We're bidding for a regional health service's tender for its central stores. They want a low driverless vehicle that drives under a supply rack, lifts it, carries it and sets it down, about 200 vehicles a year. The racks exist already: 900 mm square on four corner legs, 800 mm clear between the legs on every side, and a flat underside 320 mm above the floor. That underside has eight 25 mm holes in four pairs, one pair towards each side, 222 mm from the middle and 84 mm apart. A full rack weighs up to 200 kg, with its centre of weight up to 100 mm off the middle and 800 mm up. It can stand 8 mm out of place. The feet have to come at least 20 mm off the floor. Printed codes are already on the floor and under the middle of each rack.

The aisles are 1.1 m wide, so a rack can't turn in them. It has to keep its heading while the vehicle turns into the next aisle. We need 0.75 m/s laden and 8 hours on a charge, with charging at a dock and by a hand-plugged lead. The floor is dry concrete with no sharp steps, but with hollows up to 8 mm deep and ramps of 1 in 20. Only trained staff go in. It must stop before it hits something in its way, and people must be able to stop it from either end.

Keep it under 150 kg empty, for their service lift. The tender scores price and upkeep: their own technicians must be able to change the battery with hand tools, without raising the vehicle. Aim for €9,000 in parts and assembly, and keep tooling small, because we pay for it before the first order.

## Design

**What the rack and the aisle ask for**

The rack's underside at 320 mm sets the height. Its legs' inner corners stand 566 mm from the centre, and the vehicle must turn between them. A 900 mm rack that turned with the vehicle would sweep 1,273 mm, too much for a 1.1 m aisle. So the deck turns on the vehicle.

The body is 880 x 600 mm with 130 mm corners. With an 18 mm bumper its front corners sweep a radius of 502 mm, which leaves 64 mm to the legs and fits the aisle at 1,003 mm across.

The load cases use 320 kg laden: 200 kg of rack and an estimated 120 kg of vehicle.

**Picking up a misplaced rack**

Eight cones enter the rack's holes. Each has a 4 mm tip and a 24 mm land, so a 25 mm hole is caught up to (25 - 4)/2 = 10.5 mm off. The rack then rests on 30 mm collars.

With the lift down, the collars are at 295 mm and the tips at 308 mm, 12 mm under the rack. A 52 mm stroke brings the collars to 347 mm, so the feet could rise 27 mm. The limit switches trip 1 mm before each end, which leaves 11 mm under the rack and 26 mm under its feet.

**Lifting without filling the middle**

Two cameras need the centre line: one reads the floor, the other the rack. A single central screw would block both. A scissor with 300 mm arms, folded to 60 mm, starts at 11.5 degrees and would need about 2,350/tan 11.5° = 11.6 kN of push.

Four Tr20x4 screws on a 200 x 280 mm rectangle leave the middle open. Four motors would cost more and have to be kept in step, so one motor drives all four screws through one toothed belt.

- The lift raises about 240 kg, or 2,350 N. At 31% screw efficiency this takes 2,350 x 0.004/(2π x 0.31) = 4.8 N·m. The gearmotor gives 11.5 N·m at 150 rpm, so the lift moves at 10 mm/s.
- With the rack 100 mm off towards a corner, one bronze nut carries about 1,200 N standing and 1,500 N under full braking. Its 29 mm of thread in mesh has about 820 mm² of flank, so it bears 1.8 N/mm², against some 5 usually allowed for greased bronze.
- The 4-degree thread holds by friction when greased bronze gives more than 0.07. A spring brake backs it up.
- Two 20 mm posts with ball bushes take side loads, so the screws don't have to.

**Turning the deck in little height**

A crossed roller ring, 25 mm thick, takes both weight and tilt. A rack 100 mm off centre tilts it with about 370 N·m under full braking, which with the weight equals some 6.3 kN of static load, against 76.8 rated. Two separate bearings would have to stand apart to resist tilt, which costs height. A 120-tooth gear on its outer ring meets a 20-tooth pinion.

A square 200 kg rack, 100 mm off centre, has an inertia of about 29 kg·m². Reaching 43 degrees/s in half a second takes 44 N·m, and the ramp adds 10. The drive is rated at 100 N·m at the deck. A bearing in a yoke supports the pinion's far end. No cable enters the deck, so it can turn endlessly.

**Keeping six wheels on a hollow floor**

Drive wheels fixed to a rigid frame with four castors would hang free over a hollow. Instead, each drive wheel shares a side rocker with a rear castor, and the two front castors share a cross rocker. The frame rests on three pins.

The side rockers swing 3 degrees each way. With the castor swung to its shortest distance of 200 mm, a drive wheel that drops by h also tilts the frame by 0.32h/421, so 3° = h/200 + 0.32h/421 gives h = 9 mm. A rear castor carries at most about 110 kg standing level and 150 kg under full braking, and is rated for 180.

On the ramp the vehicle needs 157 N for the slope and about 63 N for rolling. That is 220 x 0.075/2 = 8.2 N·m per wheel, against 17 rated. At 100 rpm a 150 mm wheel runs at 0.79 m/s.

Grip is tighter than torque. Climbing rear first, with the load towards the front, the drive wheels together carry about 500 N. The tyres then need a friction coefficient of 220/500 = 0.44. They are TPU, moulded into grooves in aluminium rims.

**Where weight and money go**

The deck is 15 mm aluminium with pockets 10 mm deep, about 16 kg. The same shape in steel would weigh 46 kg and leave nothing under the 150 kg limit. The lift base and lift plate are aluminium too. The welded frame and rockers are mild steel.

At 200 a year and with little money for tooling, the steel covers, panels and trays are laser-cut and bent or rolled. Plates that hold bearings or gearboxes start as laser-cut blanks, and their seats are machined together. Shafts, hubs, nuts and housings are turned. Only three pieces need a forming tool of their own: the vacuum-formed ABS top cover, the moulded tyre and the light lens, which is bent hot over a form.

The motors, drives, castors, bearings, belt, battery, sensors and computer are bought. Both wheel drives and the lift use the same hypoid gearmotor family.

**Power, stopping and moving cables**

A 48 V, 20 Ah battery holds 960 Wh. Eight hours at 110 W use 880 Wh. Copper bars at the rear meet the dock, and a side socket takes the lead. Both feed through diodes, so the battery makes neither of them live.

The stop buttons, the front bumper and both lasers' stop fields drop the main contactor and close the brakes. The wheel brakes give 2 x 0.64 x 30/0.075 = 512 N, or 1.6 m/s² laden, if the tyres grip. The leading laser slows the vehicle from 1,200 mm away.

The battery's main leads run along the left tray; most signals and the side socket's leads run along the right. Short loops reach the rockers, and three clamped loops follow the lift.

**Assembly and upkeep**

The rockers are built up and bolted to the welded frame on dowels. The lift base is built on the bench. Once the lift plate is on, each screw is turned until its nut bears, and only then is the belt fitted, which locks the nuts level. Electrics, front and top covers, battery, rear cover and deck follow.

A cover in the floor gives access to the belt. For the battery, a technician removes ten screws, moves the rear cover aside (its cables still need plugs and slack for this), takes off the stop behind it with two more, then unplugs the 10 kg pack and draws it out by its handle on acetal runners.

**Check against the brief**

- Rack fit: met. 11 mm over the cone tips, of which a hollow under the rack's feet can take 8, 636 mm wide between legs 800 mm apart. After a turn under the rack, the 880 mm deck must be turned back into line before the vehicle drives out.
- Misplaced rack: to be tested. The cones catch 10.5 mm against 8, which leaves 2.5 mm for the vehicle's own stopping error.
- Feet off the floor: met on a level floor, 26 mm against 20. With the vehicle in an 8 mm hollow and the feet over its rim, only 18 mm is left. The buyer has yet to say whether the 20 must hold there too; if so, the lift needs at least 2 mm more stroke.
- 200 kg, 100 mm off centre: met for lift, turntable and castors. Standing level, the frame would tip back onto its buffers only with the load about 136 x 300/200 = 204 mm behind centre, as some 300 kg rests on the pins. With the load 100 mm behind centre and the rear leading, it tips back when braking harder than about 9.81 x 69/540 = 1.3 m/s², so that stop is to be tested. The brakes can reach 1.6, so with a rack up the computer holds the drives to 0.1 m/s, too slow to tip it, whenever the rear leads; for longer runs the vehicle can turn round under the rack, once the lasers' fields allow that turn.
- Heading kept in 1.1 m aisles: missed as the lasers are set. The turn fits, at 1,003 mm swept, but their stop fields take in the rack's legs and would halt it. Shorter fields, and a turning speed at which they still stop the vehicle in time, have to be worked out with the safety scanners.
- Codes: to be tested. There is a camera for each, but they must read at 61 mm from the rack and 105 mm from the floor.
- 0.75 m/s: met, front first.
- 8 hours: missed with an aged battery, to be tested with a new one. They take 92% of the battery's capacity at an estimated 110 W, which must be measured over a shift: above 960/8 = 120 W even a new battery falls short. An aged battery will fall short. A 25 Ah pack must take its place: at 80%, where packs are usually replaced, it still holds 48 x 25 x 0.8 = 960 Wh. It adds about 2.5 kg and needs more room, some of it behind, where the rear safety scanner must fit too.
- Dock and lead charging: met for the lead, 20 A through a 50 A socket. The dock isn't drawn yet: its contacts have to be laid out to meet the 17 mm high bars despite the vehicle's stopping error, and then tested.
- Hollows: met, 9 mm against 8.
- Ramp: torque met; grip to be tested.
- Stopping before an obstacle: missed where people walk, as neither laser is a rated safety scanner and the rear has no contact edge; otherwise to be tested. The tyres may slide before the brakes reach full force, above all when the rear leads.
- Stop from either end: met, one button at each.
- Under 150 kg: met on paper; to be weighed with the larger battery and the safety scanners aboard. The pieces as drawn add up to roughly 135 kg, not the estimated 120, so the load cases are about 5% light.
- Battery change: missed. Hand tools from the rear and sides are enough for the screws and the pack, but a dozen cables hold the rear cover. Each needs a plug, and enough slack to reach it, and room for both has to be worked out.
- €9,000: not costed. The single lift motor, shared gearmotor family and cut sheet serve it; the two rated safety scanners work against it.
- Small tooling: not costed. Having only three forming tools serves it. Price and tooling both need suppliers' quotes before the bid.

The weakest point is protection of people. The lasers fit the low body but are obstacle sensors, not rated safety scanners. The rear has no bumper, and the gap under the deck has no guard. The stores will need safeguards of their own wherever staff and vehicles share an aisle. Both lasers must give way to rated safety scanners, which are dearer and too tall for the 36 mm slot at the rear. The rear also needs a contact edge, placed clear of the cover's screws and the dock, and the top cover's rim a pressure-sensitive strip that stops the deck on a hand.

I haven't yet drawn or set any of these changes in the model that follows. The scanners and their fields for the turn, rear edge, rim strip, plugs and slack for the rear cover's cables and larger battery hold up its release; a new 20 Ah pack may last the 8 hours, but vehicles built around it would have no room for the larger one.

design.py (build123d, millimetres) builds the pieces and their assembly, and ends with product, the parts list, where each made piece names the folder of its shop programs. Its other words: bodies: what moves as one, the first standing still; joins: how the copies of a body hold; joints: a tree, each at 0 in the pose drawn; stops: copies that meet at the end of a range; couples: gears, screws, belts and cables; rolls: how it runs on the floor; cables: drawn only; order: each copy with the way it comes from, and how far; show: about six seconds of the product at work; along: threaded on before the wire is fixed; carries: the load of its use; yearly: how many are made in a year; spec: the ratings, loads, sizes and flows of such a product; drives: what moves each axis; tools: tool points with their payload; tolerances: datums, sizes and fits that matter, by piece. Part 1 of 4:

FILE: design.py
"""Low-profile lifting AGV: two driven wheels on rockers, a four-screw lift and a turning deck. The screen end (-y) is the front."""

import math

from build123d import *


UP = (Align.CENTER, Align.CENTER, Align.MIN)
DOWN = (Align.CENTER, Align.CENTER, Align.MAX)
SIDES = (1, -1)  # right, left

# ISO metric coarse threads, and ISO 273 medium clearance holes
PITCH = {3: 0.5, 4: 0.7, 5: 0.8, 6: 1.0, 8: 1.25, 10: 1.5}
TAP_DRILL = {3: 2.5, 4: 3.3, 5: 4.2, 6: 5.0, 8: 6.8}
CLEAR = {3: 3.4, 4: 4.5, 5: 5.5, 6: 6.6, 8: 9.0}
CLINCH_HOLE = {3: 4.2, 4: 5.4}  # for self-clinching nuts
SINK = 2.24  # ISO 10642 head diameter over thread diameter
LEAD_IN = 0.5
EDGE_BREAK = 0.3  # on cut edges that a hand meets: milled on the aluminium plates, brushed on steel blanks too large to tumble
SLIP = 0.04  # a spigot is this much under its bore
DOWEL_D, DOWEL_L, REAMING_ROOM = 6, 12, 1  # ISO 2338; a blind hole is drilled this much deeper than it is reamed


def four(x, y):
    """The corners of a rectangle about the origin."""
    return [(x, y), (-x, y), (-x, -y), (x, -y)]


def ring(circle, count, start=0):
    """Points on a bolt circle."""
    return [(circle / 2 * math.cos(math.radians(start + 360 * k / count)), circle / 2 * math.sin(math.radians(start + 360 * k / count))) for k in range(count)]


def about(centres, points):
    """A pattern repeated about each centre."""
    return [(cx + x, cy + y) for cx, cy in centres for x, y in points]


def at(x=0, y=0, z=0, up=(0, 0, 1), along=None):
    """A place whose z axis points along up and whose x axis points along along."""
    return Plane((x, y, z), along or ((0, 1, 0) if abs(up[0]) > 0.99 else (1, 0, 0)), up).location


# ---------------------------------------------------------------- body and covers
BODY_L, BODY_W, BODY_R = 880, 600, 130
CORNER_X, CORNER_Y = BODY_W / 2 - BODY_R, BODY_L / 2 - BODY_R
BASE_Z, BASE_T = 32, 8
BASE_TOP = BASE_Z + BASE_T
SHELL_T, SHELL_TOP, SHELL_SEAM = 1.5, 220, 0.2
UPPER_NOTCH = [(-162, SHELL_TOP), (-124, 180), (124, 180), (162, SHELL_TOP)]
LOWER_NOTCH = [(-214, BASE_Z), (-170, 101), (250, 101), (298, BASE_Z)]
VENTS, VENT_Y, VENT_Z, VENT_STEP, VENT_L, VENT_W, VENT_LEAN = 6, 190, 196, 12, 22, 4.5, 50
LIGHT_Z, LIGHT_H, LIGHT_FROM, LIGHT_TO = 200, 14, 10, 84  # degrees round the corner from the end face
LENS_T, LENS_H, LENS_ARC = 3, 24, 86
STRIP_T, STRIP_H, STRIP_ARC = 4, 10, 78
BAND_SCREW_Y, BAND_SCREW_Z = 96, (107, 174)
REAR_SCREW_X, REAR_SCREW_ANGLE, REAR_SCREW_Z = (44, 131), 17, 46
TAB_W, TAB_T, TAB_X, TAB_Y = 20, 4, 131, -270  # the front cover is screwed from below, so that the safety edge stays on it
TABS = [(s * x, y) for x, y in ((TAB_X, SHELL_T + (TAB_W - BODY_L) / 2), ((BODY_W - TAB_W) / 2 - SHELL_T, TAB_Y)) for s in SIDES]
NICHE_Z, NICHE_H, NICHE_Y, NICHE_ANGLE = 55, 36, 393, 45
SCANNER_Y, SCANNER_W, SCANNER_SCREWS, SCANNER_CABLE = 417, 38, [(-14, 0), (14, 0)], 10
PANEL_T, BEND_R = 2, 2
SIDE_PANEL_X = BODY_W / 2 - SHELL_T - PANEL_T
SIDE_PANEL = [(-224, 33), (186, 33), (186, 74), (198, 88), (264, 88), (256, 108), (172, 114), (172, 219), (-172, 219), (-172, 114), (-182, 102)]
TOP_Z, TOP_H, TOP_INSET, TOP_T, TOP_EDGE_R = SHELL_TOP + 0.5, 17.5, 15, 3, 8
TOP_FACE = TOP_Z + TOP_H
TOP_NOTCH_W, TOP_NOTCH_Y = 70, -412
BUMPER_Z, BUMPER_H, BUMPER_T, BUMPER_END_Y = 28, 22, 18, -214
EDGE_LEAD_Z, EDGE_LEAD_HOLE, EDGE_SLEEVE = 43, 6, 5  # the safety edge's lead goes in here

# ---------------------------------------------------------------- panels; x across and height above the floor
CONTROL_W, CONTROL_Z, CONTROL_TOP, CONTROL_R, CONTROL_FLANGE, CONTROL_LAP = 264, 56, 241, 50, 38, 13
CONTROL_SCREWS = [(126, 199), (-126, 199), (-85, 62), (85, 62)]
BUTTON_THREAD, BUTTON_HOLE = 19, 19.2  # standard 19 mm panel buttons
FRONT_BUTTONS, START_BUTTON, GAUGE = [(-99, 202), (99, 202)], (-99, 110), (-97, 155)
FRONT_STOP, REAR_STOP = (94, 143), (-75, 168)
CUP_D, CUP_WALL, CUP_DEPTH, CUP_STEP, STOP_THREAD, STOP_HOLE = 46, 2, 14, 1, 16, 16.2  # standard 16 mm stop buttons
SCREEN_Z, SCREEN_W, SCREEN_H, SCREEN_BEZEL, SCREEN_CUT = 130, 124, 76, 4, (112, 68)
CLAMP_X, CLAMP_W, CLAMP_L, CLAMP_T, CLAMP_SCREW_Y, CLAMP_LIP = 63, 10, 100, 7, 44, 4.5
PANEL_VENTS = [(7 * i, 199 + 7 * j) for i in range(-3, 4) for j in (-1, 0, 1)]
RANGER_Z, RANGER_SLIT, RANGER_Y, RANGER_SCREWS = 227, (56, 8), -426, [(-24, 0), (24, 0)]
CHARGE_W, CHARGE_H, CHARGE_Z, CHARGE_R, CHARGE_OPENING = 240, 104, 156, 8, (212, 88)
CHARGE_SCREWS = about([(0, CHARGE_Z)], four(113, 45))
REAR_BUTTONS, DOCK_SENSOR = [(89, 185), (89, 149)], (62, 128)  # the lower button lets the wheels' brakes go
SIGHT_Z, SIGHT_SLOT = 116, (32, 4)
CONTACT_Z, CONTACT_STEP, CONTACT_L, CONTACT_W, CONTACT_T, CONTACT_SCREW_X = 168, 31, 70, 17, 12, 20
CONTACTS = [(0, e * CONTACT_STEP / 2) for e in SIDES]
BLOCK_L, BLOCK_W, BLOCK_T, BLOCK_SEAT, BLOCK_SCREW_X = 84, 60, 10, 4, 25
LUG_WINDOW, LUG_T, LUG_REACH, LUG_L = (28, 12), 2, 9, 16  # each cable's lug is screwed straight to the copper
SOCKET_Y, SOCKET_Z, SOCKET_PLATE, SOCKET_OPENING, SOCKET_BODY = -230, 135, (80, 56), (60, 44), (54, 24)
SOCKET_PLATE_SCREWS, SOCKET_SCREWS, SOCKET_POLES, SOCKET_POLE_W = four(35, 23), [(0, 17), (0, -17)], [(14, 0), (-14, 0)], 20
SPEAKER_Y, SPEAKER_Z, SPEAKER_SCREW_Y = 227, 164, 48
GRILLE = [(6 * i, 6 * j) for i in (-3.5, -2.5, -1.5, -0.5, 0.5, 1.5, 2.5, 3.5) for j in range(-2, 3)]
MAIN_SWITCH = (200, 150)

# ---------------------------------------------------------------- deck
DECK_TOP, DECK_T, DECK_HOLE = 280, 15, 76
DECK_Z = DECK_TOP - DECK_T
CENTRE_W, CENTRE_R, CENTRE_T, CENTRE_GAP = 320, 100, 3, 0.75
CENTRE_SCREWS = four(142, 55) + four(55, 142)
DECK_PAIRS, DECK_PAIR_D = four(146, 136) + four(146, 158), 10
DECK_DOTS, DECK_DOT_D, DECK_EYES = four(186, 150) + four(150, 186) + four(246, 226) + four(246, 246), 5, four(270, 270)
POCKET_DEPTH, POCKET_R = 10, 14  # lightening pockets in the underside, which never pass over the skirt's edge
POCKETS = [(s * x, e * y, w, l, r) for x, y, w, l, r in ((68, 347, 124, 146, POCKET_R), (198, 343, 112, 114, 40), (240, 221, 84, 62, POCKET_R)) for s, e in four(1, 1)]
FIXTURE_R, FIXTURE_L, FIXTURE_W, FIXTURE_T = 222, 170, 56, 8
CONE_X, CONE_D, CONE_TIP, CONE_H, CONE_SHANK = 42, 24, 4, 20, 10
CONE_SEAT_D, CONE_SEAT = 30, 7  # the rack rests on these collars, clear of the screw heads
FIXTURE_SCREWS = [(x, 0) for x in (-73, -12, 12, 73)] + four(CONE_X, 21)
FIXTURES = [Rot(0, 0, turn) * Pos(0, -FIXTURE_R, 0) for turn in (0, 90, 180, 270)]
FIXTURE_HOLES = [tuple((place * Pos(x, y)).position)[:2] for place in FIXTURES for x, y in FIXTURE_SCREWS]

# ---------------------------------------------------------------- wheels and rockers
WHEEL_D, WHEEL_W, WHEEL_X = 150, 40, 268
AXLE_Z = WHEEL_D / 2
RIM_D, RIM_BORE, WEB_T, TYRE_EDGE = 136, 122, 8, 3
RIM_GROOVE_D, RIM_GROOVE_W, RIM_GROOVES = 131, 5, (6, 17.5, 29)  # the tyre keys into these, and into the knurl between them
ARM_X, ARM_T = 229, 10  # the arm's inner face
HUB_Z, HUB_D, HUB_BODY, HUB_FLANGE_D, HUB_FLANGE_T, HUB_SPIGOT_D, HUB_SPIGOT = 13, 40, 20, 66, 10, 30, 7
HUB_FACE = HUB_Z + HUB_BODY + HUB_FLANGE_T
WHEEL_Z = WHEEL_X - WHEEL_W / 2 - ARM_X  # the wheel's inner face, along the axle from the gearbox
WHEEL_SCREWS = ring(51, 6, 30)
AXLE_D, AXLE_KEY, AXLE_KEY_L = 20, 6, 25  # DIN 6885 key
GEARBOX_PILOT, GEARBOX_SCREWS, GEARBOX_W, HYPOID_OFFSET, MOTOR_AXIS = 44, ring(66, 4, 45), 70, 18, 40
PIVOT_Y, PIVOT_Z, CROSS_Y, ROCK = 136, 72, -285, 3
CASTOR_X, CASTOR_Y, FRONT_CASTOR_X, CASTOR_ROOM = 228, 230, 150, 72
CASTOR_D, CASTOR_W, CASTOR_H, CASTOR_TRAIL, CASTOR_PLATE, CASTOR_HOLES = 75, 32, 100, 30, (77, 67, 4), four(30.75, 25.75)
PAD_L, PAD_W, PAD_T = 86, 76, 8
PAD_TOP = CASTOR_H + PAD_T
BUFFER_D, BUFFER_H, BUFFER_STUD, CROSS_BUFFER_X, STOP_PAD_T = 30, 10, 6, 62, 8
CROSS_BUFFERS = [(s * CROSS_BUFFER_X, CROSS_Y) for s in SIDES]
KEEPER_H, KEEPER_W, KEEPER_T, KEEPER_L, KEEPER_X, KEEPER_Y = 80, 45, 6, 44, 267, -110  # a side rocker's nose swings between two buffers in this channel
KEEPER_BUFFER, KEEPER_SCREWS = (KEEPER_W - BUFFER_D / 2, 0), [(13, 14), (13, -14)]
KEEPERS = [at(s * KEEPER_X, KEEPER_Y, BASE_TOP, along=(-s, 0, 0)) for s in SIDES]
KEEPER_HOLES = [tuple((place * Pos(x, y)).position)[:2] for place in KEEPERS for x, y in KEEPER_SCREWS]
ARM_FOOT, NOSE_Y = 48, (-90, -134)


def rocked(x, z, pivot, angle):
    """The point of a rocker's arm that comes to (x, z) when the arm has turned through this angle."""
    return tuple(Vector(pivot, PIVOT_Z) + Vector(x - pivot, z - PIVOT_Z).rotate(Axis.Z, -angle))[:2]


NOSE = [rocked(y, BASE_TOP + KEEPER_H - KEEPER_T - BUFFER_H, PIVOT_Y, -ROCK) for y in NOSE_Y] + [rocked(y, BASE_TOP + KEEPER_T + BUFFER_H, PIVOT_Y, ROCK) for y in NOSE_Y[::-1]]
SIDE_ARM = [(-30, 41), (36, 41), (56, ARM_FOOT), (158, ARM_FOOT), (184, PAD_TOP), (268, PAD_TOP), (268, 120), (184, 138), (120, 111), (-30, 111), *NOSE]
CROSS_ARM = [(30, ARM_FOOT), *[rocked(x, BASE_TOP + BUFFER_H + STOP_PAD_T, 0, -ROCK) for x in (42, 82)], (102, PAD_TOP), (188, PAD_TOP), (188, 120), (96, 138), (54, 97)]
BOSS_D, BOSS_COLLAR_D, BOSS_L, BUSH_D, BUSH_L, BUSH_FLANGE_D, BUSH_FLANGE_T = 32, 38, 38, 22, 16, 28, 3
PIN_D, PIN_PLAY, PIN_L, PIN_HEAD_D, PIN_HEAD_T, PIN_GROOVE_D, PIN_GROOVE_W = 16, 0.04, 74, 22, 3, 15.2, 1.1  # DIN 471 groove
CLEVIS_W, CLEVIS_L, CLEVIS_H, CLEVIS_GAP, CLEVIS_FLOOR, CLEVIS_SCREWS = 40, 70, 48, 44.5, 5, four(14, 28.5)
PIVOT_X = ARM_X + ARM_T / 2
PIVOTS = [Pos(s * PIVOT_X, PIVOT_Y, BASE_TOP) * Rot(0, 0, -90 * s) for s in SIDES] + [Pos(0, CROSS_Y, BASE_TOP)]
CLEVIS_DOWELS = [(14, 16), (-14, -16)]  # they set each wheel's toe
DOWEL_SLOT_L, DOWEL_SLOT_W = 7, DOWEL_D + SLIP  # the clevis takes its second dowel in a slot that points at the first
CLEVIS_HOLES, BASE_DOWELS = ([tuple((place * Pos(x, y)).position)[:2] for place in PIVOTS for x, y in points] for points in (CLEVIS_SCREWS, CLEVIS_DOWELS))
CASTORS = [(s * CASTOR_X, CASTOR_Y) for s in SIDES] + [(s * FRONT_CASTOR_X, CROSS_Y) for s in SIDES]

# ---------------------------------------------------------------- frame
RAIL_W, RAIL_H, RAIL_X, RAIL_FRONT, RAIL_REAR = 12, 40, 146, -205, 368
CROSS_RAILS_Y, GUSSET_X, GUSSET_L = (RAIL_FRONT + RAIL_W / 2, 196), 34, 66
RAIL_TOP = BASE_TOP + RAIL_H
SIDE_RELIEF = (296, -228, 160)  # the base steps in for the side panels
WHEEL_SLOT, GEARBOX_SLOT = (243, 72), (157, 56)  # inner edge, half length
HATCH, HATCH_TAB = (274, 374, 30), (44, 40, 8)  # belt, pulleys and idler are reached from below
HATCH_COVER, HATCH_SCREWS = (296, 444, 50), [(x, e * 212) for x in (-100, 0, 100) for e in SIDES] + [(s * 130, 0) for s in SIDES]
SHROUD_D, SHROUD_WALL, SHROUD_L = 90, 2, 46  # the floor camera looks down through this, past the belt
POST_W, POST_T, POST_FLAT, POST_SLOPE, EDGE_DEPTH = 26, 8, 10, 20, 11
POST_H = TOP_FACE - TOP_T - BASE_TOP
POST_X = SIDE_PANEL_X - POST_W
POSTS = four(POST_X, BAND_SCREW_Y) + four(241, 362)
TOP_SCREWS = [(x + math.copysign(POST_FLAT / 2, x), y) for x, y in POSTS]
REAR_RAIL_T, REAR_RAIL_H, REAR_RAIL_ARC = 4, 11, 28
DUCT_L, DUCT_W, DUCT_Z, DUCT_H, DUCT_LIP, DUCT_SCREW_Z = 390, 56, 176, 36, 16, 202

# ---------------------------------------------------------------- lift
STROKE = 52
LIFT_BASE_W, LIFT_BASE_T = 310, 12
LIFT_BASE_REAR = CROSS_RAILS_Y[1] + RAIL_W / 2
LIFT_BASE_TOP = RAIL_TOP + LIFT_BASE_T
LIFT_BASE_SCREWS = four(RAIL_X, 70) + four(RAIL_X, 184)
SCREWS = four(100, 140)
TR_D, TR_LEAD, TR_ROOT, TR_NUT_BORE, TR_NUT_ROOT, TR_TIP, TR_ANGLE = 20, 4, 15.5, 16, 20.5, 1.4, 30  # ISO 2904 Tr20x4
TR_CHAMFER = 2.5  # at both ends of screw and nut, past the root, so that the thread runs out with no feather edge
BEARING_BORE, BEARING_D, BEARING_T, SHIM_D, SHIM_T = 15, 35, 11, 21, 1  # sealed bearings 7202 B, back to back; DIN 988 shim
HOUSING_D, HOUSING_SPIGOT, HOUSING_TOP, HOUSING_FLANGE_D, HOUSING_FLANGE_T, HOUSING_LAND_D = 44, 12, 22, 70, 8, 30
HOUSING_SCREWS = ring(57, 4, 45)
COLLAR_Z = LIFT_BASE_TOP + HOUSING_TOP
PULLEY_Z = LIFT_BASE_TOP - HOUSING_SPIGOT - SHIM_T  # the hub's end; the teeth hang below it
PULLEY_TEETH, PULLEY_OD, PULLEY_FLANGE_D, PULLEY_FLANGE_T, PULLEY_HUB_D, PULLEY_HUB, PULLEY_L = 40, 62.52, 70, 1.5, 40, 8, 28  # HTD 5M
PULLEY_KEY, PULLEY_KEY_L = 5, 22
BELT_W, BELT_T, BELT_Z = 15, 1.7, PULLEY_Z - (PULLEY_L + PULLEY_HUB) / 2
LIFT_MOTOR, IDLER, IDLER_D, IDLER_SLOT = (0, -150), (-48, -117), 32, (25, 10)  # the idler slides 5 either way, for 10 of belt
PLATE_Z, PLATE_T = 205, 15
PLATE_TOP = PLATE_Z + PLATE_T
SCREW_TOP = PLATE_Z + STROKE - COLLAR_Z  # lengths on the lead screw count from its collar
SCREW_COLLAR, SCREW_RELIEF, SCREW_JOURNAL, SCREW_TAIL, SCREW_TAIL_D, SCREW_NECK_D, SCREW_NECK = 18, 14, 61, 19, 10, 7.6, 3
SCREW_KEY_Z = PULLEY_Z - PULLEY_L / 2 + 1 - COLLAR_Z
NUT_D, NUT_L, NUT_FLANGE_D, NUT_FLANGE_T, NUT_SCREWS, NUT_THREAD = 30, 34, 52, 18, ring(41, 4, 45), 12
NIPPLE_X, NIPPLE_DROP, NIPPLE_THREAD, GREASE_WAY = 25, 11, 7.5, 3  # with the lift up, each nut is greased through a plugged hole in the skirt
RETAINER_D, RETAINER_T, RETAINER_ROOM = 27, 5, 30
GUIDES, GUIDE_D, GUIDE_SOCKET, GUIDE_TOP, GUIDE_ROOM = [(137, 0), (-137, 0)], 20, 4, 260, 24
GUIDE_L = GUIDE_TOP - LIFT_BASE_TOP + GUIDE_SOCKET
BALL_BUSH_D, BALL_BUSH_L, BALL_BUSH_FLANGE_D, BALL_BUSH_FLANGE_T, BALL_BUSH_SCREWS = 32, 42, 54, 8, ring(43, 4, 45)  # LMF20UU
BALL_BUSH_SEAT, STOP_RING_D, STOP_RING_BORE, STOP_RING_T = 2, 32, 21, 5
PEDESTAL_W, PEDESTAL_L, PEDESTAL_FOOT, PEDESTAL_SCREWS, PEDESTAL_BORE = 35, 85, 14, four(10, 35), GUIDE_D - 0.04
PEDESTAL_H = PLATE_Z + BALL_BUSH_SEAT - BALL_BUSH_L - STOP_RING_T - LIFT_BASE_TOP
GUIDE_FLOAT, KEY_HOLE = 0.6, 12  # the left post finds its place in its bush, and is then screwed down through the lowered plate
SKIRT_W, SKIRT_L, SKIRT_Z, SKIRT_H, SKIRT_GAP, PLATE_CORNER = 370, 400, 180, 80, 5, 12
SKIRT_SCREWS = four(150, SKIRT_L / 2) + four(SKIRT_W / 2, 40)
SKIRT_SCREW_Z = PLATE_Z + PLATE_T / 2
GROMMET_HOLE, GROMMET_BORE, GROMMET_D, GROMMET_LIP = 16, 12, 21, 2
GROMMET_CUT = GROMMET_HOLE + 0.1  # the middle of what the grommet allows

# ---------------------------------------------------------------- turntable
SLEW_BORE, SLEW_D, SLEW_T, SLEW_TRACK = 90, 210, 25, 147.5
SLEW_INNER_CIRCLE, SLEW_OUTER_CIRCLE, SLEW_HEAD_D, SLEW_HEAD_DEPTH = 112, 187, 14, 8.6  # as sold: the inner ring tapped M8, the outer counterbored
SLEW_INNER_SCREWS, SLEW_OUTER_SCREWS = ring(SLEW_INNER_CIRCLE, 12, 15), ring(SLEW_OUTER_CIRCLE, 12)
SLEW_SPIGOT, SLEW_RELIEF, SLEW_RELIEF_DEPTH = 3, (136, 216), 4
SLEW_Z = PLATE_TOP - SLEW_SPIGOT
MODULE, GEAR_TEETH, PINION_TEETH, BACKLASH = 2, 120, 20, 0.1
GEAR_SEAT, GEAR_FACE, GEAR_H, GEAR_HUB_D, GEAR_BORE, GEAR_PILOT = 10, 18, 35, 214, 160, 2
GEAR_Z = SLEW_Z + SLEW_T - GEAR_SEAT
DECK_SCREWS = ring(SLEW_OUTER_CIRCLE, 8, 22.5)
TURN_MOTOR = (0, MODULE * (GEAR_TEETH + PINION_TEETH) / 2)
TURN_PILOT, TURN_SCREWS, TURN_SHAFT_D, TURN_KEY, TURN_ROOM = 40, ring(52, 4, 45), 14, 5, 56
PINION_Z, PINION_HUB_D, PINION_HUB, PINION_FACE, PINION_SET_Z = 213, 30, 18, 20, 12
STEADY_BORE, STEADY_D, STEADY_T, STEADY_ROOM, STEADY_LIP_D, STEADY_LIP = 25, 37, 7, 1, 34, 1  # bearing 6805 over the pinion
STEADY_Z = PINION_Z + PINION_HUB + PINION_FACE + STEADY_ROOM
YOKE_L, YOKE_W, YOKE_GAP, YOKE_THREAD, YOKE_H = 108, 45, 80, 17, STEADY_Z + STEADY_T + STEADY_LIP - PLATE_TOP
YOKE_DOWELS = [(s * (YOKE_L + YOKE_GAP) / 4, 0) for s in SIDES]
YOKE_SCREWS = about(YOKE_DOWELS, [(0, 15), (0, -15)])
ZERO_SENSOR, ZERO_SENSOR_TOP = (0, -150), 260

# ---------------------------------------------------------------- electrics
SENSOR_THREAD, SENSOR_HOLE, SENSOR_L = 12, 12.5, 66
BATTERY_W, BATTERY_L, BATTERY_H = 260, 160, 150  # with the rear cover and its stop off, it slides out on its runners, over the rear rail
BATTERY_Y = (LIFT_BASE_REAR + RAIL_REAR) / 2  # between the cross rail and the stop, whose pads it squeezes by a quarter
BATTERY_PAD_W, BATTERY_PAD_T = 22, 4
RUNNER_X, RUNNER_Y, RUNNER_W, RUNNER_L, RUNNER_H, RUNNER_SCREWS = 80, 320, 20, 220, 12, [(0, 85), (0, -85)]
RUNNERS = [(s * RUNNER_X, RUNNER_Y) for s in SIDES]
BATTERY_Z = BASE_TOP + RUNNER_H
BATTERY_STOP_Z, BATTERY_STOP_L, BATTERY_STOP_H, BATTERY_STOP_LIP = (BATTERY_Z + RAIL_TOP) / 2, 308, 32, 18
BATTERY_STOP_SCREWS = [(s * RAIL_X, 0) for s in SIDES]
STRAP_W, STRAP_X, STRAP_FOOT, STRAP_PLAY = 50, 133, 22, 1.5
STRAP_SCREWS = [(s * RAIL_X, BATTERY_Y) for s in SIDES]
TRAY_W, TRAY_L, TRAY_Y, TRAY_TOP, TRAY_FOOT, TRAY_LEG = 470, 174, -299, 170, 24, 130
TRAY_SCREWS = about([(0, TRAY_Y + (TRAY_L - TRAY_LEG) / 2)], four(TRAY_W / 2 + 14, 45))
DROP_Y, DROPS_X = -226, (-172, -75, 75, 104, 172)  # the lift's cables go down through the tray, 20 clear of the skirt, and pass under it
UNIT_Y, UNIT_EAR, UNIT_EAR_T, UNIT_SOCKET = -308, 7, 3, 2
DRIVE_SIZE, DRIVES_X = (32, 110, 52), (210, -210, 172, -172)  # right wheel, left wheel, lift, turntable
COMPUTER_SIZE, COMPUTER_X = (84, 110, 36), 104
ANTENNA_SIZE, ANTENNA_AT = (60, 14, 2), (176, -398)  # under the plastic top cover
CONVERTER_SIZE, CONVERTER_X = (46, 110, 32), -84
RELAY_SIZE, RELAY_X = (23, 110, 52), -132
BUS_SIZE, BUS_AT = (20, 90, 22), (0, -228)
UNIT_SCREWS = [(x, UNIT_Y + e * (DRIVE_SIZE[1] / 2 + UNIT_EAR)) for x in (*DRIVES_X, COMPUTER_X, CONVERTER_X, RELAY_X) for e in SIDES]
UNIT_SCREWS += about([BUS_AT], [(e * (BUS_SIZE[1] / 2 + UNIT_EAR), 0) for e in SIDES])
BOARD_W, BOARD_L, BOARD_T, BOARD_SCREWS, BOARD_HOLE, SPACER_H = 100, 130, 1.6, four(45, 60), 3.2, 8
PLUGS = {  # the control board's upright plugs, from its centre
    "lower limit": (-32, 58), "upper limit": (-20, 58), "zero": (-8, 58), "floor light": (4, 58), "inertial unit": (17, 58),
    "rear buttons": (44, 46), "docking": (44, 34), "speaker": (44, 23), "charge contactor": (44, 13), "rear right light": (44, 3), "front right light": (44, -22), "computer": (44, -40),
    "front buttons": (31, -58), "range": (18, -58), "rfid": (4, -58), "drives": (-11, -58), "start": (-28, -58),
    "safety relay": (-44, -36), "front left light": (-44, -22), "supply": (-43, -4), "rear left light": (-44, 30)}
CONTACTORS, FUSES, FUSE_SIZE, POWER_SCREW_Y = [(-182, 345), (182, 345)], [(-222, 340), (222, 340)], (22, 40, 24), 27
DIODES_AT, DIODES_SIZE = (263, 332), (25, 26, 16)
POWER_SCREWS = about(CONTACTORS + FUSES, [(0, POWER_SCREW_Y), (0, -POWER_SCREW_Y)]) + about([DIODES_AT], [(e * (DIODES_SIZE[1] / 2 + UNIT_EAR), 0) for e in SIDES])
RFID_AT, RFID_SIZE = (0, -365), (50, 70, 18)
RFID_WINDOW, RFID_TAB = (110, 74, 8), (40, 24, 4)  # the steel stands back from the reader's coil, and a tab carries each ear
RFID_SCREWS = about([RFID_AT], [(e * (RFID_SIZE[1] / 2 + UNIT_EAR), 0) for e in SIDES])
IMU_AT, IMU_SIZE = (85, 62), (30, 36, 14)
IMU_SCREWS = about([IMU_AT], [(0, e * (IMU_SIZE[1] / 2 + UNIT_EAR)) for e in SIDES])
CAMERA_W, CAMERA_H, CAMERA_LENS, CAMERA_SCREWS, CAMERA_WINDOW = 40, 35, 18, [(-12, 0), (12, 0)], 64
BRIDGE_W, BRIDGE_L, BRIDGE_H, BRIDGE_FOOT = 88, 40, 68, 18
BRIDGE_SCREWS = [(s * (BRIDGE_W / 2 + 11), 0) for s in SIDES]
CAMERA_TRAY_L, CAMERA_TRAY_W, CAMERA_TRAY_SCREWS, CAMERA_CABLE = 90, 36, [(0, 38.5), (0, -38.5)], 10
BARREL_D, FILTER_D, FILTER_PITCH, FILTER_DEPTH = 22, 19, 0.5, 3  # filter thread M19x0.5
RING_LIGHT_D, RING_LIGHT_H, RING_LIGHT_LIP, LENS_Z = 60, 12, 1.5, PLATE_Z + CAMERA_H + CAMERA_LENS
WINDOW_D, WINDOW_T, WINDOW_SCREWS = 108, 3, ring(92, 4, 45)
LIGHT_BOARD_W, LIGHT_BOARD_HOLE, LIGHT_BOARD_SCREWS, LIGHT_BOARD_PLUG = 72, 26, four(31, 31), (15, 30)
LIMIT_X, LIMIT_Y, LIMIT_W, LIMIT_T, LIMIT_FOOT, LIMIT_GAP, LIMIT_SLOT = -85, 50, 36, 3, 26, 8, 6
LIMIT_SCREWS = [(LIMIT_X + e * 10, LIMIT_Y - 18) for e in SIDES]
FLAG_X, FLAG_Y, FLAG_Z, FLAG_STEM, FLAG_TAB, FLAG_FOOT = LIMIT_X - 25, LIMIT_Y + LIMIT_GAP + 2, 112, 30, (18, 14), 22
FLAG_SCREWS = [(FLAG_X + e * 8, FLAG_Y + 15) for e in SIDES]
LIMIT_LEAD = 1  # each switch is set in its slot to trip this much before the stop
LIMITS_Z = (FLAG_Z + LIMIT_LEAD, FLAG_Z + FLAG_TAB[1] + STROKE - LIMIT_LEAD)
STANDOFF_H, STANDOFF_THREAD, CLIP_W, CLIP_WALL, CLIP_T, CLIP_REACH = 60, 8, 12, 2.3, 1.6, {4: 11, 7: 12}
ANCHORS = [(7, (-130, 86), (0, 1, 0)), (4, (-44, -180), (-1, 0, 0)), (4, (74, -90), (1, 0, 0))]  # where the loops to the lift start: cable, clip, way to its screw
STANDOFFS = [(x + CLIP_REACH[d] * way[0], y + CLIP_REACH[d] * way[1]) for d, (x, y), way in ANCHORS]


def on_corner(side, end, angle, z):
    """A place on the outside of a rounded corner, so many degrees from the end face."""
    out = (side * math.sin(math.radians(angle)), end * math.cos(math.radians(angle)), 0)
    return at(side * CORNER_X + BODY_R * out[0], end * CORNER_Y + BODY_R * out[1], z, out, (0, 0, 1))


REAR_SCREWS = [at(s * x, BODY_L / 2, REAR_SCREW_Z, (0, 1, 0)) for x in REAR_SCREW_X for s in SIDES] + [on_corner(s, 1, REAR_SCREW_ANGLE, REAR_SCREW_Z) for s in SIDES]


# ================================================================ features that several pieces share
def holes(points, d):
    """Holes straight through a plate."""
    with Locations(*points):
        Hole(d / 2)


def blind(places, d, depth):
    """Flat-bottomed holes into the faces at these places."""
    with Locations(*places):
        Cylinder(d / 2, depth, align=DOWN, mode=Mode.SUBTRACT)


def tapped(places, size, depth):
    """Blind tapped holes, drilled three pitches deeper than the thread."""
    blind(places, size, depth)
    blind(places, TAP_DRILL[size], depth + 3 * PITCH[size])


def countersunk(places, size):
    """Holes for ISO 10642 screws, their heads flush."""
    with Locations(*places):
        CounterSinkHole(CLEAR[size] / 2, SINK * size / 2, counter_sink_angle=90)


def lead_in(places, d, size=LEAD_IN):
    """Chamfers the mouths of bores."""
    with Locations(*places):
        Cone(d / 2 - size, d / 2 + size, 2 * size, align=DOWN, mode=Mode.SUBTRACT)


def level(points, z, up=(0, 0, 1)):
    """Places on a level face."""
    return [at(x, y, z, up) for x, y in points]


def outline(inset=0):
    """The body's plan, so far inside the covers' outer face."""
    with BuildSketch() as plan:
        RectangleRounded(BODY_W - 2 * inset, BODY_L - 2 * inset, BODY_R - inset)
    return plan.sketch


def band(end, inset, thickness, reach):
    """A strip that follows the plan round one end, as far as y = end x reach."""
    with BuildSketch() as strip:
        add(outline(inset))
        add(outline(inset + thickness), mode=Mode.SUBTRACT)
        with Locations((0, end * (reach + BODY_L / 2))):
            Rectangle(2 * BODY_W, BODY_L, mode=Mode.INTERSECT)
    return strip.sketch


def corner_window(side, end, start, stop, z, height):
    """A window through a rounded corner between two angles, its ends square to the wall."""
    with BuildPart() as window:
        with BuildSketch(Plane(on_corner(side, end, start, z) * Rot(90, 0, 0))):
            Rectangle(height, 8 * SHELL_T)
        revolve(axis=Axis((side * CORNER_X, end * CORNER_Y, 0), (0, 0, -side * end)), revolution_arc=stop - start)
    return window.part


def folded(points, t):
    """The section of a sheet with square bends, from the corners of its left face."""
    face = [Vector(*p) for p in points]
    rights = [(b - a).normalized().cross(Vector(0, 0, 1)) for a, b in zip(face, face[1:])]
    back = [face[0] + rights[0] * t, *(p + (a + b) * t for p, a, b in zip(face[1:], rights, rights[1:])), face[-1] + rights[-1] * t]
    with BuildSketch() as section:
        Polygon(*face, *back[::-1], align=None)
        for p, q, a, b in zip(face[1:], back[1:], rights, rights[1:]):
            inside, outside = (p, q) if a.cross(b).Z > 0 else (q, p)
            fillet(section.vertices().sort_by_distance(inside)[0], max(BEND_R, t))
            fillet(section.vertices().sort_by_distance(outside)[0], max(BEND_R, t) + t)
    return section.sketch


def lathe_section(points):
    """Half the section of a round piece, from (diameter, z) corners."""
    with BuildSketch(Plane.XZ) as section:
        Polygon(*[(d / 2, z) for d, z in points], align=None)
    return section.sketch


def keyway(bore, width):
    """The DIN 6885 keyway of a hub, toward +x."""
    with BuildSketch() as slot:
        Rectangle(keyway_top(bore, width), width, align=(Align.MIN, Align.CENTER))
    return slot.sketch


def keyway_top(bore, width):
    return bore / 2 + (width - 0.4) / 2


def key_floor(shaft, width):
    return shaft / 2 - (width + 1) / 2


def key_seat(shaft, width, length, z):
    """The DIN 6885 seat of a key in a shaft along z, toward +x."""
    with BuildSketch(Plane((key_floor(shaft, width), 0, z), (0, 0, 1), (1, 0, 0))) as seat:
        SlotOverall(length, width)
    extrude(seat.sketch, amount=width, dir=(1, 0, 0), mode=Mode.SUBTRACT)


def gear_outline(teeth):
    """Involute teeth of 20 degrees, one centred on +x."""
    pitch, pressure = MODULE * teeth / 2, math.radians(20)
    base, root, tip = pitch * math.cos(pressure), pitch - 1.25 * MODULE, pitch + MODULE
    low = max(base, root)

    def half(r):
        roll = math.acos(base / max(r, base))
        return (math.pi * MODULE / 2 - BACKLASH) / (2 * pitch) + math.tan(pressure) - pressure - math.tan(roll) + roll

    def point(r, angle):
        return r * math.cos(angle), r * math.sin(angle)

    step, edges = 2 * math.pi / teeth, []
    for k in range(teeth):
        for side in SIDES:
            edges.append(Edge.make_three_point_arc(*[point(r, k * step + side * half(r)) for r in (low, (low + tip) / 2, tip)]))
            if low > root:
                edges.append(Edge.make_line(*[point(r, k * step + side * half(low)) for r in (root, low)]))
        edges.append(Edge.make_three_point_arc(*[point(tip, k * step + f * half(tip)) for f in (-1, 0, 1)]))
        edges.append(Edge.make_three_point_arc(*[point(root, a) for a in (k * step + half(low), (k + 0.5) * step, (k + 1) * step - half(low))]))
    return Face(Wire(edges))


def thread_turn(root, mouth):
    """One turn of a trapezoidal groove, from the root's diameter to past the crest, starting on +x at z = 0."""
    wide = TR_TIP / 2 + abs(mouth - root) / 2 * math.tan(math.radians(TR_ANGLE / 2))
    with BuildPart() as groove:
        with BuildLine() as path:
            Helix(TR_LEAD, TR_LEAD, root / 2)
        sweep(lathe_section([(root, -TR_TIP / 2), (mouth, -wide), (mouth, wide), (root, TR_TIP / 2)]), path.line, is_frenet=True)
    return groove.part


# ================================================================ frame
BASE_TAPPED = {6: CLEVIS_HOLES + CROSS_BUFFERS, 4: TRAY_SCREWS + POWER_SCREWS + RFID_SCREWS + HATCH_SCREWS + about(RUNNERS, RUNNER_SCREWS)}
BASE_CLEAR = KEEPER_HOLES + TABS  # the tabs' M5 screws have room for the rolled cover's scatter


def floor_opening(size, tab):
    """A rounded opening with a tab left on each side."""
    with BuildSketch() as opening:
        RectangleRounded(*size)
        with Locations(*[(s * size[0] / 2, 0) for s in SIDES]):
            RectangleRounded(*tab, mode=Mode.SUBTRACT)
    return opening.sketch


def base_plan():
    with BuildSketch() as plan:
        add(outline(SHELL_T))
        for s in SIDES:
            for inner, front, rear in (SIDE_RELIEF, *[(x, -half, half) for x, half in (WHEEL_SLOT, GEARBOX_SLOT)], (CASTOR_X, CASTOR_Y - CASTOR_ROOM, CASTOR_Y + CASTOR_ROOM)):
                with Locations((s * (inner + BODY_W / 4), (front + rear) / 2)):
                    Rectangle(BODY_W / 2, rear - front, mode=Mode.SUBTRACT)
        with Locations(*CASTORS):
            Circle(CASTOR_ROOM, mode=Mode.SUBTRACT)
        fillet([v for v in plan.vertices() if abs(v.Y) < PIVOT_Y], BASE_T / 2)
        add(floor_opening(HATCH, HATCH_TAB), mode=Mode.SUBTRACT)
        with Locations(RFID_AT):
            add(floor_opening(RFID_WINDOW, RFID_TAB), mode=Mode.SUBTRACT)
    return plan.sketch


def make_base_plate():
    with BuildPart() as plate:
        extrude(base_plan(), amount=BASE_T)
        chamfer(plate.edges().group_by(Axis.Z)[-1], EDGE_BREAK)
        for size, points in BASE_TAPPED.items():
            holes(points, size)
        holes(BASE_CLEAR, CLEAR[6])
        holes(BASE_DOWELS, DOWEL_D)
        chamfer(plate.edges().group_by(Axis.Z)[0], EDGE_BREAK)
    return plate.part


def inspection_cover_blank():
    with BuildPart() as cover:
        with BuildSketch():
            RectangleRounded(*HATCH_COVER)
        extrude(amount=PANEL_T)
        Hole(SHROUD_D / 2 - SHROUD_WALL)
        holes(HATCH_SCREWS, CLEAR[4])
    return cover.part


def make_inspection_cover():
    with BuildPart() as cover:
        add(inspection_cover_blank())
        chamfer(cover.edges().filter_by(Plane.XY), EDGE_BREAK)
    return cover.part


def make_camera_shroud():
    with BuildPart() as shroud:
        Cylinder(SHROUD_D / 2, SHROUD_L, align=UP)
        Hole(SHROUD_D / 2 - SHROUD_WALL)
    return shroud.part


LONG_RAIL_HOLES, RAIL_THREAD = level([(0, y) for x, y in LIFT_BASE_SCREWS + STRAP_SCREWS if x > 0], RAIL_H), 16
RAIL_END_HOLE = at(0, RAIL_REAR, BATTERY_STOP_Z - BASE_TOP, (0, 1, 0))


def make_long_rail():
    with BuildPart() as rail:
        with Locations((0, (RAIL_FRONT + RAIL_REAR) / 2)):
            Box(RAIL_W, RAIL_REAR - RAIL_FRONT, RAIL_H, align=UP)
        tapped([*LONG_RAIL_HOLES, RAIL_END_HOLE], 6, RAIL_THREAD)
    return rail.part


def make_cross_rail():
    with BuildPart() as rail:
        Box(RAIL_W, 2 * RAIL_X - RAIL_W, RAIL_H, align=UP)
    return rail.part


def make_gusset():
    with BuildPart() as gusset:
        Box(RAIL_W, GUSSET_L, RAIL_H, align=UP)
    return gusset.part


POST_HOLES = [*[at(POST_W, z - BASE_TOP, POST_T / 2, (1, 0, 0)) for z in BAND_SCREW_Z], at(0, DUCT_SCREW_Z - BASE_TOP, POST_T / 2, (-1, 0, 0)), at(POST_FLAT / 2, POST_H, POST_T / 2, (0, 1, 0))]


def post_plan():
    with BuildSketch() as plan:
        Polygon((0, 0), (POST_W, 0), (POST_W, POST_H - POST_SLOPE), (POST_FLAT, POST_H), (0, POST_H), align=None)
    return plan.sketch


def make_cover_post():
    with BuildPart() as post:
        extrude(post_plan(), amount=POST_T)
        tapped(POST_HOLES, 4, EDGE_DEPTH)
    return post.part


REAR_RAIL_HOLES = [place * Pos(0, 0, -SHELL_T) for place in REAR_SCREWS]


def rear_rail_blank():
    with BuildPart() as rail:
        with BuildSketch(Plane.XY.offset(BASE_TOP)):
            add(band(1, SHELL_T, REAR_RAIL_T, CORNER_Y))
            spread = BODY_L * math.tan(math.radians(REAR_RAIL_ARC))
            Polygon((-CORNER_X, CORNER_Y), (CORNER_X, CORNER_Y), (CORNER_X + spread, CORNER_Y + BODY_L), (-CORNER_X - spread, CORNER_Y + BODY_L), align=None, mode=Mode.INTERSECT)
        extrude(amount=REAR_RAIL_H)
    return rail.part


def make_rear_rail():
    with BuildPart() as rail:
        add(rear_rail_blank())
        with Locations(*REAR_RAIL_HOLES):
            Hole(2, 2 * REAR_RAIL_T)  # M4
    return rail.part


# ================================================================ rockers and wheels; an arm's x runs along it, its y is the height above the floor
ARM_CORNER_R, BOSS_PLAY = 8, 0.3


def side_arm_plan():
    with BuildSketch() as plan:
        Polygon(*SIDE_ARM, align=None)
        fillet([v for v in plan.vertices() if v.Y != PAD_TOP], ARM_CORNER_R)
    return plan.sketch


SIDE_ARM_HOLES = about([(0, AXLE_Z)], GEARBOX_SCREWS)
SIDE_ARM_BORES = [([(0, AXLE_Z)], GEARBOX_PILOT), ([(PIVOT_Y, PIVOT_Z)], BOSS_D)]


def make_side_arm():
    with BuildPart() as arm:
        extrude(side_arm_plan(), amount=ARM_T)
        holes(SIDE_ARM_HOLES, CLEAR[6])
        for points, d in SIDE_ARM_BORES:
            holes(points, d)
            lead_in(level(points, ARM_T) + level(points, 0, (0, 0, -1)), d)
    return arm.part


def make_cross_arm():
    with BuildPart() as arm:
        with BuildSketch() as plan:
            Polygon(*CROSS_ARM, *[(-x, z) for x, z in CROSS_ARM[::-1]], align=None)
            fillet([v for v in plan.vertices() if v.Y != PAD_TOP], ARM_CORNER_R)
        extrude(amount=ARM_T)
        holes([(0, PIVOT_Z)], BOSS_D + BOSS_PLAY)
    return arm.part


BOSS_PROFILE = [(BOSS_D - SLIP - 2 * LEAD_IN, -BOSS_L / 2), (BOSS_D - SLIP, LEAD_IN - BOSS_L / 2), (BOSS_D - SLIP, ARM_T / 2), (BOSS_COLLAR_D, ARM_T / 2),
                (BOSS_COLLAR_D, BOSS_L / 2 - LEAD_IN), (BOSS_COLLAR_D - 2 * LEAD_IN, BOSS_L / 2)]  # the collar squares it to the arm for welding


def make_rocker_boss():
    with BuildPart() as boss:
        revolve(lathe_section([(BUSH_D, -BOSS_L / 2), *BOSS_PROFILE, (BUSH_D, BOSS_L / 2)]), Axis.Z)
        lead_in([at(z=s * BOSS_L / 2, up=(0, 0, s)) for s in SIDES], BUSH_D)
    return boss.part


def make_stop_pad():
    with BuildPart() as pad:
        with BuildSketch():
            RectangleRounded(BUFFER_D, BUFFER_D, STOP_PAD_T / 2)
        extrude(amount=STOP_PAD_T)
    return pad.part


KEEPER_TAPPED = level([KEEPER_BUFFER], KEEPER_H) + level([KEEPER_BUFFER, *KEEPER_SCREWS], 0, (0, 0, -1))


def make_rocker_keeper():
    with BuildPart() as keeper:
        with BuildSketch(Plane.XZ):
            Rectangle(KEEPER_W, KEEPER_H, align=Align.MIN)
            with Locations((KEEPER_T, KEEPER_T)):
                Rectangle(KEEPER_W, KEEPER_H - 2 * KEEPER_T, align=Align.MIN, mode=Mode.SUBTRACT)
        extrude(amount=KEEPER_L / 2, both=True)
        blind(KEEPER_TAPPED, 6, KEEPER_T)
    return keeper.part


def make_castor_pad():
    with BuildPart() as pad:
        with BuildSketch():
            RectangleRounded(PAD_L, PAD_W, PAD_T)
        extrude(amount=PAD_T)
        holes(CASTOR_HOLES, CLEAR[8])
    return pad.part


def dowel_slot():
    first, second = (Vector(point) for point in CLEVIS_DOWELS)
    with BuildSketch() as slot:
        with Locations(second):
            SlotOverall(DOWEL_SLOT_L, DOWEL_SLOT_W, rotation=Vector(1, 0).get_angle(first - second))
    return slot.sketch


def make_clevis():
    with BuildPart() as clevis:
        Box(CLEVIS_W, CLEVIS_L, CLEVIS_H, align=UP)
        with Locations((0, 0, CLEVIS_FLOOR)):
            Box(CLEVIS_W, CLEVIS_GAP, CLEVIS_H, align=UP, mode=Mode.SUBTRACT)
        chamfer([e for e in clevis.edges().group_by(Axis.Z)[-1] if abs(e.center().Y) < CLEVIS_GAP / 2 + 1], 2 * LEAD_IN)
        holes(CLEVIS_SCREWS, CLEAR[6])
        holes(CLEVIS_DOWELS[:1], DOWEL_D)
        extrude(dowel_slot(), amount=CLEVIS_FLOOR, mode=Mode.SUBTRACT)
        with Locations(at(0, 0, PIVOT_Z - BASE_TOP, (0, 1, 0))):
            Hole(PIN_D / 2)
        lead_in([at(0, -CLEVIS_L / 2, PIVOT_Z - BASE_TOP, (0, -1, 0))], PIN_D)
    return clevis.part


PIN_GROOVE_Z = CLEVIS_L + 0.2
PIN_PROFILE = [(PIN_HEAD_D, -PIN_HEAD_T), (PIN_HEAD_D, 0), (PIN_D - PIN_PLAY, 0), (PIN_D - PIN_PLAY, PIN_L - 1), (PIN_D - PIN_PLAY - 2, PIN_L)]


def make_pivot_pin():
    with BuildPart() as pin:
        revolve(lathe_section([(0, -PIN_HEAD_T), *PIN_PROFILE, (0, PIN_L)]), Axis.Z)
        with BuildSketch(Plane.XY.offset(PIN_GROOVE_Z)):
            Circle(PIN_D / 2)
            Circle(PIN_GROOVE_D / 2, mode=Mode.SUBTRACT)
        extrude(amount=PIN_GROOVE_W, mode=Mode.SUBTRACT)
    return pin.part


HUB_L = HUB_BODY + HUB_FLANGE_T + HUB_SPIGOT
HUB_PROFILE = [(HUB_D, 0), (HUB_D, HUB_BODY), (HUB_FLANGE_D, HUB_BODY), (HUB_FLANGE_D, HUB_BODY + HUB_FLANGE_T), (HUB_SPIGOT_D - SLIP, HUB_BODY + HUB_FLANGE_T),
               (HUB_SPIGOT_D - SLIP, HUB_L - LEAD_IN), (HUB_SPIGOT_D - SLIP - 2 * LEAD_IN, HUB_L)]


def make_wheel_hub():
    with BuildPart() as hub:
        revolve(lathe_section([(AXLE_D, LEAD_IN), (AXLE_D + 2 * LEAD_IN, 0), *HUB_PROFILE, (AXLE_D, HUB_L)]), Axis.Z)
        extrude(keyway(AXLE_D, AXLE_KEY), amount=HUB_L, mode=Mode.SUBTRACT)
        holes(WHEEL_SCREWS, 6)
    return hub.part


WEB_Z = HUB_FACE - WHEEL_Z


def rim():
    """The grooved drum that the tyre is moulded onto."""
    with BuildPart() as drum:
        Cylinder(RIM_D / 2, WHEEL_W, align=UP)
        with BuildSketch(*[Plane.XY.offset(z) for z in RIM_GROOVES]):
            Circle(RIM_D / 2)
            Circle(RIM_GROOVE_D / 2, mode=Mode.SUBTRACT)
        extrude(amount=RIM_GROOVE_W, mode=Mode.SUBTRACT)
    return drum.part


def make_wheel():
    with BuildPart() as wheel:
        add(rim())
        blind([at(up=(0, 0, -1))], RIM_BORE, WEB_Z)
        blind([at(z=WHEEL_W)], RIM_BORE, WHEEL_W - WEB_Z - WEB_T)
        Hole(HUB_SPIGOT_D / 2)
        holes(WHEEL_SCREWS, CLEAR[6])
    return wheel.part


def make_tyre():
    with BuildPart() as tyre:
        Cylinder(WHEEL_D / 2, WHEEL_W, align=UP)
        fillet(tyre.edges().filter_by(GeomType.CIRCLE), TYRE_EDGE)
        add(rim(), mode=Mode.SUBTRACT)
    return tyre.part


# ================================================================ lift
LIFT_BASE_TAPPED = {6: about(SCREWS, HOUSING_SCREWS) + about(GUIDES, PEDESTAL_SCREWS), 5: STANDOFFS, 4: BRIDGE_SCREWS + IMU_SCREWS + LIMIT_SCREWS, 3: LIGHT_BOARD_SCREWS}
LIFT_BASE_CLEAR = LIFT_BASE_SCREWS + about([LIFT_MOTOR], GEARBOX_SCREWS)
LIFT_BASE_BORES = [(SCREWS, HOUSING_D), ([LIFT_MOTOR], GEARBOX_PILOT)]
GUIDE_SOCKETS = [(GUIDES[:1], GUIDE_D + SLIP), (GUIDES[1:], GUIDE_D + GUIDE_FLOAT)]


def lift_base_plan():
    with BuildSketch() as plan:
        with Locations((0, (RAIL_FRONT + LIFT_BASE_REAR) / 2)):
            RectangleRounded(LIFT_BASE_W, LIFT_BASE_REAR - RAIL_FRONT, PLATE_CORNER / 2)
        Circle(CAMERA_WINDOW / 2, mode=Mode.SUBTRACT)
        with Locations(TURN_MOTOR):
            Circle(TURN_ROOM / 2, mode=Mode.SUBTRACT)
        with Locations(IDLER):
            SlotCenterToCenter(*IDLER_SLOT, rotation=90, mode=Mode.SUBTRACT)
    return plan.sketch

def make_lift_base():
    with BuildPart() as plate:
        extrude(lift_base_plan(), amount=LIFT_BASE_T)
        for points, d in LIFT_BASE_BORES:
            holes(points, d)
            lead_in(level(points, LIFT_BASE_T), d)
        holes(LIFT_BASE_CLEAR, CLEAR[6])
        for size, points in LIFT_BASE_TAPPED.items():
            holes(points, size)
        for points, d in GUIDE_SOCKETS:
            blind(level(points, LIFT_BASE_T), d, GUIDE_SOCKET)
    return plate.part


HOUSING_OUTSIDE = [(HOUSING_D - SLIP - 2 * LEAD_IN, -HOUSING_SPIGOT), (HOUSING_D - SLIP, LEAD_IN - HOUSING_SPIGOT), (HOUSING_D - SLIP, 0), (HOUSING_FLANGE_D, 0),
                   (HOUSING_FLANGE_D, HOUSING_FLANGE_T), (HOUSING_D, HOUSING_FLANGE_T), (HOUSING_D, HOUSING_TOP)]
BEARING_SEAT_D = BEARING_D - 0.02  # N7 for the outer ring of a 7202
BEARING_SEAT = [(BEARING_D + 2 * LEAD_IN, 0), (BEARING_SEAT_D, LEAD_IN), (BEARING_SEAT_D, BEARING_T), (HOUSING_LAND_D, BEARING_T)]  # (diameter, depth)


def make_bearing_housing():
    with BuildPart() as housing:
        bore = [(d, HOUSING_TOP - depth) for d, depth in BEARING_SEAT] + [(d, depth - HOUSING_SPIGOT) for d, depth in BEARING_SEAT[::-1]]
        revolve(lathe_section(HOUSING_OUTSIDE + bore), Axis.Z)
        holes(HOUSING_SCREWS, CLEAR[6])
    return housing.part


SCREW_END = -SCREW_JOURNAL - SCREW_TAIL
SCREW_THREAD_Z, RETAINER_THREAD = SCREW_COLLAR + SCREW_RELIEF, 14
SCREW_PROFILE = [(SCREW_TAIL_D - 2, SCREW_END), (SCREW_TAIL_D, SCREW_END + 1), (SCREW_TAIL_D, -SCREW_JOURNAL - SCREW_NECK), (SCREW_NECK_D, -SCREW_JOURNAL - SCREW_NECK), (SCREW_NECK_D, -SCREW_JOURNAL),
                 (BEARING_BORE - 2 * LEAD_IN, -SCREW_JOURNAL), (BEARING_BORE, LEAD_IN - SCREW_JOURNAL), (BEARING_BORE, 0), (TR_D, 0), (TR_D, SCREW_COLLAR),
                 (BEARING_BORE, SCREW_COLLAR), (BEARING_BORE, SCREW_THREAD_Z), (TR_D, SCREW_THREAD_Z + TR_CHAMFER), (TR_D, SCREW_TOP - TR_CHAMFER), (TR_D - 2 * TR_CHAMFER, SCREW_TOP)]
THREAD_TURNS = math.ceil((SCREW_TOP - SCREW_THREAD_Z) / TR_LEAD) + 2


def make_lead_screw():
    with BuildPart() as screw:
        revolve(lathe_section([(0, SCREW_END), *SCREW_PROFILE, (0, SCREW_TOP)]), Axis.Z)
        groove = thread_turn(TR_ROOT, TR_D + 0.6)
        with Locations(*[(0, 0, SCREW_TOP - k * TR_LEAD) for k in range(THREAD_TURNS)]):
            add(groove, mode=Mode.SUBTRACT, clean=False)
        tapped([at(z=SCREW_TOP)], 6, RETAINER_THREAD)
        key_seat(BEARING_BORE, PULLEY_KEY, PULLEY_KEY_L, SCREW_KEY_Z)
    return screw.part


NUT_PROFILE = [(NUT_D, -NUT_L), (NUT_D, -NUT_FLANGE_T), (NUT_FLANGE_D, -NUT_FLANGE_T), (NUT_FLANGE_D, 0)]
NUT_MOUTH_D = TR_NUT_BORE + 2 * TR_CHAMFER
NUT_BORE = [(NUT_MOUTH_D, 0), (TR_NUT_BORE, -TR_CHAMFER), (TR_NUT_BORE, TR_CHAMFER - NUT_L), (NUT_MOUTH_D, -NUT_L)]
NUT_PHASE = (STROKE + TR_LEAD / 2) % TR_LEAD  # its groove lies over the screw's ridge
NIPPLE = at(NIPPLE_X, 0, -NIPPLE_DROP, (1, 0, 0))


def make_lift_nut():
    with BuildPart() as nut:
        revolve(lathe_section(NUT_PROFILE + NUT_BORE), Axis.Z)
        with Locations(NIPPLE):  # a flat for the nipple's hexagon
            Box(NUT_FLANGE_D, NUT_FLANGE_D, NUT_FLANGE_T, align=UP, mode=Mode.SUBTRACT)
        tapped([NIPPLE], 6, NIPPLE_THREAD)
        blind([NIPPLE], GREASE_WAY, NIPPLE_X)
        tapped(level(NUT_SCREWS, 0), 5, NUT_THREAD)
        groove = thread_turn(TR_NUT_ROOT, TR_NUT_BORE - 0.6)
        with Locations(*[(0, 0, NUT_PHASE - k * TR_LEAD) for k in range(math.ceil(NUT_L / TR_LEAD) + 3)]):
            add(groove, mode=Mode.SUBTRACT, clean=False)
    return nut.part


def make_nut_retainer():
    with BuildPart() as disc:
        Cylinder(RETAINER_D / 2, RETAINER_T, align=UP)
        countersunk([at(z=RETAINER_T)], 6)
    return disc.part


def make_guide_post():
    with BuildPart() as post:
        Cylinder(GUIDE_D / 2, GUIDE_L, align=UP)  # h6, as the shaft is sold
        chamfer(post.edges().filter_by(GeomType.CIRCLE), 2 * LEAD_IN)
    return post.part


def make_guide_pedestal():
    with BuildPart() as pedestal:  # warmed, and shrunk onto its post
        Box(PEDESTAL_W, PEDESTAL_L, PEDESTAL_FOOT, align=UP)
        Box(PEDESTAL_W, PEDESTAL_W, PEDESTAL_H, align=UP)
        Hole(PEDESTAL_BORE / 2)
        lead_in([at(z=PEDESTAL_H)], PEDESTAL_BORE)
        holes(PEDESTAL_SCREWS, CLEAR[6])
    return pedestal.part


def make_stop_ring():
    with BuildPart() as washer:
        Cylinder(STOP_RING_D / 2, STOP_RING_T, align=UP)
        Hole(STOP_RING_BORE / 2)
    return washer.part


LIFT_PLATE_TAPPED = {5: about(GUIDES, BALL_BUSH_SCREWS), 4: CAMERA_TRAY_SCREWS + FLAG_SCREWS}
LIFT_PLATE_CLEAR = {8: SLEW_INNER_SCREWS, 6: about([TURN_MOTOR], YOKE_SCREWS), 5: about(SCREWS, NUT_SCREWS) + about([TURN_MOTOR], TURN_SCREWS)}
LIFT_PLATE_DOWELS = about([TURN_MOTOR], YOKE_DOWELS)
GREASE_HOLES = [at(math.copysign(SKIRT_W / 2, x), y, PLATE_Z - NIPPLE_DROP, (math.copysign(1, x), 0, 0)) for x, y in SCREWS]
SKIRT_PLACES = [at(x, y, SKIRT_SCREW_Z, (0, math.copysign(1, y), 0) if abs(y) > abs(x) else (math.copysign(1, x), 0, 0)) for x, y in SKIRT_SCREWS]
LIFT_PLATE_EDGE_HOLES = [Pos(0, 0, -PLATE_Z) * place * Pos(0, 0, -SHELL_T) for place in SKIRT_PLACES]


def lift_plate_plan():
    with BuildSketch() as plan:
        RectangleRounded(SKIRT_W - 2 * SHELL_T, SKIRT_L - 2 * SHELL_T, PLATE_CORNER)
        Circle(CAMERA_WINDOW / 2, mode=Mode.SUBTRACT)
        with Locations(*SCREWS):
            Circle(RETAINER_ROOM / 2, mode=Mode.SUBTRACT)
        with Locations(*GUIDES):
            Circle(GUIDE_ROOM / 2, mode=Mode.SUBTRACT)
    return plan.sketch
